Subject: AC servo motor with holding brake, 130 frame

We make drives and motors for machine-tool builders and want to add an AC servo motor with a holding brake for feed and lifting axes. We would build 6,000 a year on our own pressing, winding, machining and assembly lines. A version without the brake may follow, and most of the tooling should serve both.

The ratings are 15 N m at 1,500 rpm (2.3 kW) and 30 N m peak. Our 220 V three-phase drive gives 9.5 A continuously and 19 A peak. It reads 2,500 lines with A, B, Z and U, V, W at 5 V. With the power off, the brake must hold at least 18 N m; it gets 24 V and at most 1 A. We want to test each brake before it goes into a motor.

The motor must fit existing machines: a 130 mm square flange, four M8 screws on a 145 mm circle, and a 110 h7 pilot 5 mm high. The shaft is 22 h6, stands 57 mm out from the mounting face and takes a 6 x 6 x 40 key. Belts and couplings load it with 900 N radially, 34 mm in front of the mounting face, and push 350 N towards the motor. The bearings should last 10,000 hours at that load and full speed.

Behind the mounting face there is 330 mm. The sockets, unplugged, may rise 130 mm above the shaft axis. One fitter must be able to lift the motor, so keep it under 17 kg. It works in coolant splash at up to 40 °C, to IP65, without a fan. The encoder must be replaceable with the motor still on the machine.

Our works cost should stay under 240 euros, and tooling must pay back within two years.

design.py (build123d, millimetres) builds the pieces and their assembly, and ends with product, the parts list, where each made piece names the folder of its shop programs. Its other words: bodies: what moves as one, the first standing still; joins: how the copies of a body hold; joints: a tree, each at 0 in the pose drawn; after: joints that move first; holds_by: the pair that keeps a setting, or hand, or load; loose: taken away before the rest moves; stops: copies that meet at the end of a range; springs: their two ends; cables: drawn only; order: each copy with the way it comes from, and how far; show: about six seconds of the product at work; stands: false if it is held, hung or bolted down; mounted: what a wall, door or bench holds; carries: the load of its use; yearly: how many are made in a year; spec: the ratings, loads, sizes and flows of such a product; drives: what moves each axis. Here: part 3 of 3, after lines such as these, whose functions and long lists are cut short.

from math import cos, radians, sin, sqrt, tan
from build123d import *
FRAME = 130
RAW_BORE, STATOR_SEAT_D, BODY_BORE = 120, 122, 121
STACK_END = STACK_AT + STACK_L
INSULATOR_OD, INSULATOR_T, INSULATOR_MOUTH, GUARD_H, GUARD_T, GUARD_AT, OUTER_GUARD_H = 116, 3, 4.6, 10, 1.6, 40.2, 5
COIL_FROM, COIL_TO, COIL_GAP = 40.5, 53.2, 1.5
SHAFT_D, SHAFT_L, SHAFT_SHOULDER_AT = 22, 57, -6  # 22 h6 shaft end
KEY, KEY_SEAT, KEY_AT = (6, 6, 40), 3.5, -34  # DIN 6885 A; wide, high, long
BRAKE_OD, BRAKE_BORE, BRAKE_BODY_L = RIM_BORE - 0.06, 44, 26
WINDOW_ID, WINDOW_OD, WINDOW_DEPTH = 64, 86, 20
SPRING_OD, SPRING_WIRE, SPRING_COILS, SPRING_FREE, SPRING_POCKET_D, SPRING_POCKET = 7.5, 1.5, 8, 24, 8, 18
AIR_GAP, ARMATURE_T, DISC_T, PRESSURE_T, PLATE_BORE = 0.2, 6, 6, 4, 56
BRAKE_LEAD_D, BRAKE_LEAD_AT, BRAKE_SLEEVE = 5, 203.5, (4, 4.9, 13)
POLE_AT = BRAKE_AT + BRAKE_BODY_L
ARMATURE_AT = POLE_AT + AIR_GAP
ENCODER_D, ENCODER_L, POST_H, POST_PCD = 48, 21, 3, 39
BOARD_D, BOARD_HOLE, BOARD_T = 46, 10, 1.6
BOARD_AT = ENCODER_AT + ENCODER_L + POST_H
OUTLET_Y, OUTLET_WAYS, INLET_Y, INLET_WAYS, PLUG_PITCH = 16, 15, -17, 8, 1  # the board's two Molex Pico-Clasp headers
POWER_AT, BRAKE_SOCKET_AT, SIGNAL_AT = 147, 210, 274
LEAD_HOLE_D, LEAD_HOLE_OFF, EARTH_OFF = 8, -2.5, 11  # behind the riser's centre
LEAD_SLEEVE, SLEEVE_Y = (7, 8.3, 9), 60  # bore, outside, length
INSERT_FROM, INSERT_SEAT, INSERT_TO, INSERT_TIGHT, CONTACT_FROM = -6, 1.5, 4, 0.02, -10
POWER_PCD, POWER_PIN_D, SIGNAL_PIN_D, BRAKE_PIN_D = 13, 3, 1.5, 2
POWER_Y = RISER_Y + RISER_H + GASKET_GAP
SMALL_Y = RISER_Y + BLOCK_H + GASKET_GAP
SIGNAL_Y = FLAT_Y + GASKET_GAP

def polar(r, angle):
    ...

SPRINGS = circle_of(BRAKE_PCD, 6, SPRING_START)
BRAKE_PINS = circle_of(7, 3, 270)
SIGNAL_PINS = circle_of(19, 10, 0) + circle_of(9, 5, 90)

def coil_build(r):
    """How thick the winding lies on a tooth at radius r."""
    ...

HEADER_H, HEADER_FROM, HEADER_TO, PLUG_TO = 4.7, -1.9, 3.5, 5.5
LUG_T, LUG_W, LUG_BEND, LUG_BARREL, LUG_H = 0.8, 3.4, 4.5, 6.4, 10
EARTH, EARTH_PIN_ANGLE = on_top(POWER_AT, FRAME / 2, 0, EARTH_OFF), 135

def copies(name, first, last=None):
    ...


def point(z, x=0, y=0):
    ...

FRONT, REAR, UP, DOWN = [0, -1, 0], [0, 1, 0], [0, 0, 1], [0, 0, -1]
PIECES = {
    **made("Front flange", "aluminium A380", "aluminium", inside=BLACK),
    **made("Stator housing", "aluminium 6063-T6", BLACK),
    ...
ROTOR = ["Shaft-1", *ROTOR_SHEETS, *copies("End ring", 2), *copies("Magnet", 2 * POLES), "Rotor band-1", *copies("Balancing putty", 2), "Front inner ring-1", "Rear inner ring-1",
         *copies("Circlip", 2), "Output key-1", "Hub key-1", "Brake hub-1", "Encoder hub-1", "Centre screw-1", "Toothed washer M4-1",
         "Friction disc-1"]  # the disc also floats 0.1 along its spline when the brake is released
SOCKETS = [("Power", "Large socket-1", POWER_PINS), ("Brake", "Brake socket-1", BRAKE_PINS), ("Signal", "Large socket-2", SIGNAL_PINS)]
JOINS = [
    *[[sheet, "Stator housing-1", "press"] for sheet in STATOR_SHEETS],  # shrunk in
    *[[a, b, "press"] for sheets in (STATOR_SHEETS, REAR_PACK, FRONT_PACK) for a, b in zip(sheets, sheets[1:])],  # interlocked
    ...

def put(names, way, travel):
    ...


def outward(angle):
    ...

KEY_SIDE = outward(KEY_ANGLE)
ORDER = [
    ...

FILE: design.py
    put(["Socket gasket-1", "Small gasket-2"], UP, 10),
    *[step for use, shell, pins in SOCKETS for step in (
        {"group": f"{use} socket", "steps": [{"put": [shell]}, put(f"{use} insert-1", UP, 30), put(copies(f"{use} contact", len(pins)), DOWN, 25),
                                             *([put("Earth clip-1", DOWN, 10)] if use == "Power" else [])]},
        put(f"@{use} socket", UP, 20))],
    put(["Toothed washer M3-5", *copies("Washer", 3, 5), *copies("Bonded seal M3", 8)], UP, 25),
    put([*copies("Socket screw", 5, 12), *copies("Block screw", 4)], UP, 30),
    put(copies("Dust cap", 2), UP, 25),
    put("Output key-1", KEY_SIDE, 10),
    put("Shaft protector-1", FRONT, 50),
    put("Rating label-1", UP, 10),
    put("Notice label-1", [1, 0, 0], 10),
    put("Inspection label-1", FRONT, 10),
]


def cable(d, colour, *stops):
    """Through (point, direction) pairs on the standing body."""
    return {"d": d, "finish": f"{colour} plastic", "through": [["frame", p, way] for p, way in stops]}


def pin_end(z, y, pin):
    return [pin[0], z + pin[1], FRAME / 2 + y + CONTACT_FROM]


def on_coil(r, angle, rise=0):
    return point(STACK_END + INSULATOR_T + coil_build(r) + rise, *polar(r, angle))


def jumper(colour, r, a, b):
    """From the end of one coil round the winding head to the start of another."""
    count = max(2, round((b - a) / 20))
    between = [a + (b - a) * k / count for k in range(1, count)]
    return cable(1.6, colour, (on_coil(r, a), REAR), *[(point(STACK_END + 18, *polar(r, t)), outward(t + 90)) for t in between], (on_coil(r, b), FRONT))


def in_riser(pin_angle, r, angle, off, y, heading, climb):
    """A point and a direction in the riser; angle and heading count from the lead's contact."""
    x, z = polar(r, pin_angle + angle)
    return [x, POWER_AT + off + z, FRAME / 2 + y], [*polar(1, pin_angle + heading), climb]


PHASE_LOOP = [(1.7, 100, LEAD_HOLE_OFF, SLEEVE_Y + 7, 175, 3), (14, 215, 0, 75, 270, 0.4)]
EARTH_LOOP = [(10, 45, 0, 82.5, 90, -0.3), (14.5, 100, 0, 80, 190, 0.1), (15, 205, 0, 82.5, 290, 0.2)]
LAST_TURN = (13, 290, 0, 76.5, 55, -0.4)


def power_lead(colour, pin_angle, loop, *start):
    """Round inside the riser, with 40 of slack to lift the socket off the riser's screws."""
    return cable(2.2, colour, *start, *[in_riser(pin_angle, *stop) for stop in (*loop, LAST_TURN)], (pin_end(POWER_AT, POWER_Y, polar(POWER_PCD / 2, pin_angle)), UP))


def brake_lead(colour, side, pin):
    """Out of the coil, and in a loop between brake and housing that lets the socket be lifted."""
    def at(z, angle):
        return point(z, *polar((BRAKE_OD + BODY_BORE) / 4, 90 - side * angle))

    return cable(1.2, colour, (point(BRAKE_LEAD_AT, side * 0.8, WINDOW_OD / 2 - 0.1), UP), (point(BRAKE_LEAD_AT, side * 0.8, BRAKE_OD / 2 - 2), UP),
                 (at(BRAKE_LEAD_AT - 3.5, 3.5), [-side * 0.8, -1, 0]), (at(BRAKE_LEAD_AT - 9, 19), outward(90 - side * 109)), (at(BRAKE_LEAD_AT - 4, 24), REAR),
                 (at(BRAKE_LEAD_AT + 1, 19), outward(90 + side * 71)), (at(BRAKE_LEAD_AT + 3.5, 8), [side, 0.4, 0.2]), (pin_end(BRAKE_SOCKET_AT, SMALL_Y, (-pin[0], -pin[1])), UP))


def encoder_core(colour, x, pin):
    """From the plug in a loop behind the board, long enough to lay the cover aside and pull the plug."""
    z, start, centre_x, centre_y = OUTLET_AT + 6, OUTLET_Y + PLUG_TO, 13, -5
    r = centre_x - x
    return cable(0.8, colour, (point(OUTLET_AT, x, start), UP), (point(OUTLET_AT + 3, x, start + 3.5), REAR), (point(z, x, start), DOWN), (point(z, x, centre_y), DOWN),
                 (point(z, centre_x, centre_y - r), outward(0)), (point(z, centre_x + r, centre_y), UP), (point(z, 5 + 0.7 * r, 16 + 0.5 * r), outward(130)),
                 (pin_end(SIGNAL_AT, SIGNAL_Y, pin), UP))


# Supply rails, all from the servo drive's cabinet, which holds the fuses and the overload protection:
#   3 x 220 V, 9.5 A rated, 19 A peak: power socket 2 U, 3 V, 4 W -> phase leads 1.5 mm2 -> four coils in series to a phase -> star point; 1 -> the socket's shell, and earth lead -> lug on the stator housing
#   24 V, 0.8 A through the drive's brake relay, which the stop circuit drops: brake socket 1, 2 -> brake coil
#   5 V, 0.25 A from the drive's encoder input: encoder socket, 15 cores -> J1 of the encoder board; J2 -> encoder core; 1, the screen -> board screw -> frame
PHASES = [("red", 44, 90), ("yellow", 47, 120), ("blue", 50, 150)]  # colour, lane, first coil
CORE_COLOURS = ["grey", "red", "black", "blue", "green", "yellow", "blue", "green", "yellow", "brown", "grey", "white", "brown", "grey", "white"]
OUTLET_AT = BOARD_AT + BOARD_T + 2
CABLES = [
    power_lead("red", 225, PHASE_LOOP, (point(POWER_AT - 1.5, -3.5, COIL_TO), UP)),
    power_lead("yellow", 315, PHASE_LOOP, (on_coil(47, 110), [-0.3, 1, 0.5]), (point(POWER_AT + 4, -3.5, 52), [-1.2, -1.1, 1.2])),
    power_lead("blue", 45, PHASE_LOOP, (on_coil(50, 140), [-0.5, 1, 0.5]), (point(POWER_AT + 7, -17, 49), [-1, 0, 0.3]), (point(POWER_AT + 3, 0, 55), [-0.5, -1.4, 1])),
    power_lead("#9bc41f", EARTH_PIN_ANGLE, EARTH_LOOP, (point(POWER_AT + EARTH_OFF - LUG_BARREL, 0, FRAME / 2 + LUG_H), UP)),
    *[jumper(colour, r, first + 90 * k + 8, first + 90 * k + 82) for colour, r, first in PHASES for k in range(3)],
    jumper("black", 42.5, 8, 36), jumper("black", 42.5, 39, 68),  # star point
    *[brake_lead(colour, side, pin) for colour, side, pin in zip(("red", "black"), (1, -1), BRAKE_PINS[1:])],
    *[encoder_core(colour, ((OUTLET_WAYS - 1) / 2 - k) * PLUG_PITCH, pin) for k, (colour, pin) in enumerate(zip(CORE_COLOURS, sorted(SIGNAL_PINS, reverse=True)))],
    *[cable(0.6, "orange", (point(OUTLET_AT, x, INLET_Y - PLUG_TO), DOWN), (point(BOARD_AT - 1, x, -ENCODER_D / 2 - 5), FRONT), (point(BOARD_AT - 6, x, -sqrt((ENCODER_D / 2) ** 2 - x * x)), UP))
      for x in ((k - (INLET_WAYS - 1) / 2) * PLUG_PITCH for k in range(INLET_WAYS))],
]

RELEASED = {"brake": AIR_GAP}
product = {
    "name": "AC servo motor with brake, 130 mm frame, 2.3 kW",
    "yearly": 6000,
    "pieces": PIECES,
    "bodies": {"frame": ["Stator housing-1"], "rotor": ROTOR, "armature": ["Armature-1"], "protector": ["Shaft protector-1"]},
    "joins": JOINS,
    "joints": [
        {"name": "shaft", "type": "hinge", "on": "frame", "moves": "rotor", "at": point(0), "axis": FRONT, "after": RELEASED},
        {"name": "brake", "type": "slide", "on": "frame", "moves": "armature", "at": point(ARMATURE_AT), "axis": FRONT, "range": [0, AIR_GAP]},
        {"name": "protector", "type": "slide", "on": "rotor", "moves": "protector", "at": point(-SHAFT_L), "axis": FRONT, "range": [0, 60], "loose": True,
         "holds_by": ["Shaft protector-1", "Shaft-1"]},
    ],
    "stops": [{"joint": "brake", "at": 0, "between": ["Armature-1", "Friction disc-1"]}, {"joint": "brake", "at": AIR_GAP, "between": ["Armature-1", "Brake body-1"]}],
    "springs": [{"copy": f"Brake spring-{k}", "from": ["frame", point(POLE_AT - SPRING_POCKET, *p)], "to": ["armature", point(ARMATURE_AT, *p)]} for k, p in enumerate(SPRINGS, 1)],
    # the twelve coils act on all sixteen magnets; the brake coil pulls the armature with 1450 N and is no axis of its own
    "drives": [{"joint": "shaft", "by": ["Coil-1", "Magnet-1"], "rated": 15, "peak": 30, "speed": 9000, "brake": True}],
    "cables": CABLES,
    "order": ORDER,
    "stands": False, "mounted": ["Front flange-1"],  # in use, four M8 screws hold it to the machine
    "carries": [{"on": ["Shaft-1"], "newtons": 900}],
    "show": [
        {"move": {"protector": 60}, "seconds": 1},
        {"move": RELEASED, "seconds": 0.3},
        {"move": {"shaft": 1080}, "seconds": 2},
        {"move": {"shaft": 990}, "seconds": 0.6},
        {"move": {"shaft": 900}, "seconds": 0.6},
        {"move": {"shaft": 0}, "seconds": 1.5},
        {"move": {"brake": 0}, "seconds": 0.3},
    ],
    "spec": {
        "grams": 15000,
        "size": [FRAME, None, None],
        "volts": 220, "watts": 2300, "ip": 65,  # with the plugs on
        "mates": [["Front flange-1", "PCD 145"]],
        "loads": [{"joint": "shaft", "newton_metres": 30}, {"on": "Shaft-1", "newtons": 900, "way": DOWN, "at": point(KEY_AT)},
                  {"on": "Shaft-1", "newtons": 350, "way": REAR, "at": point(-SHAFT_L)}],
    },
}
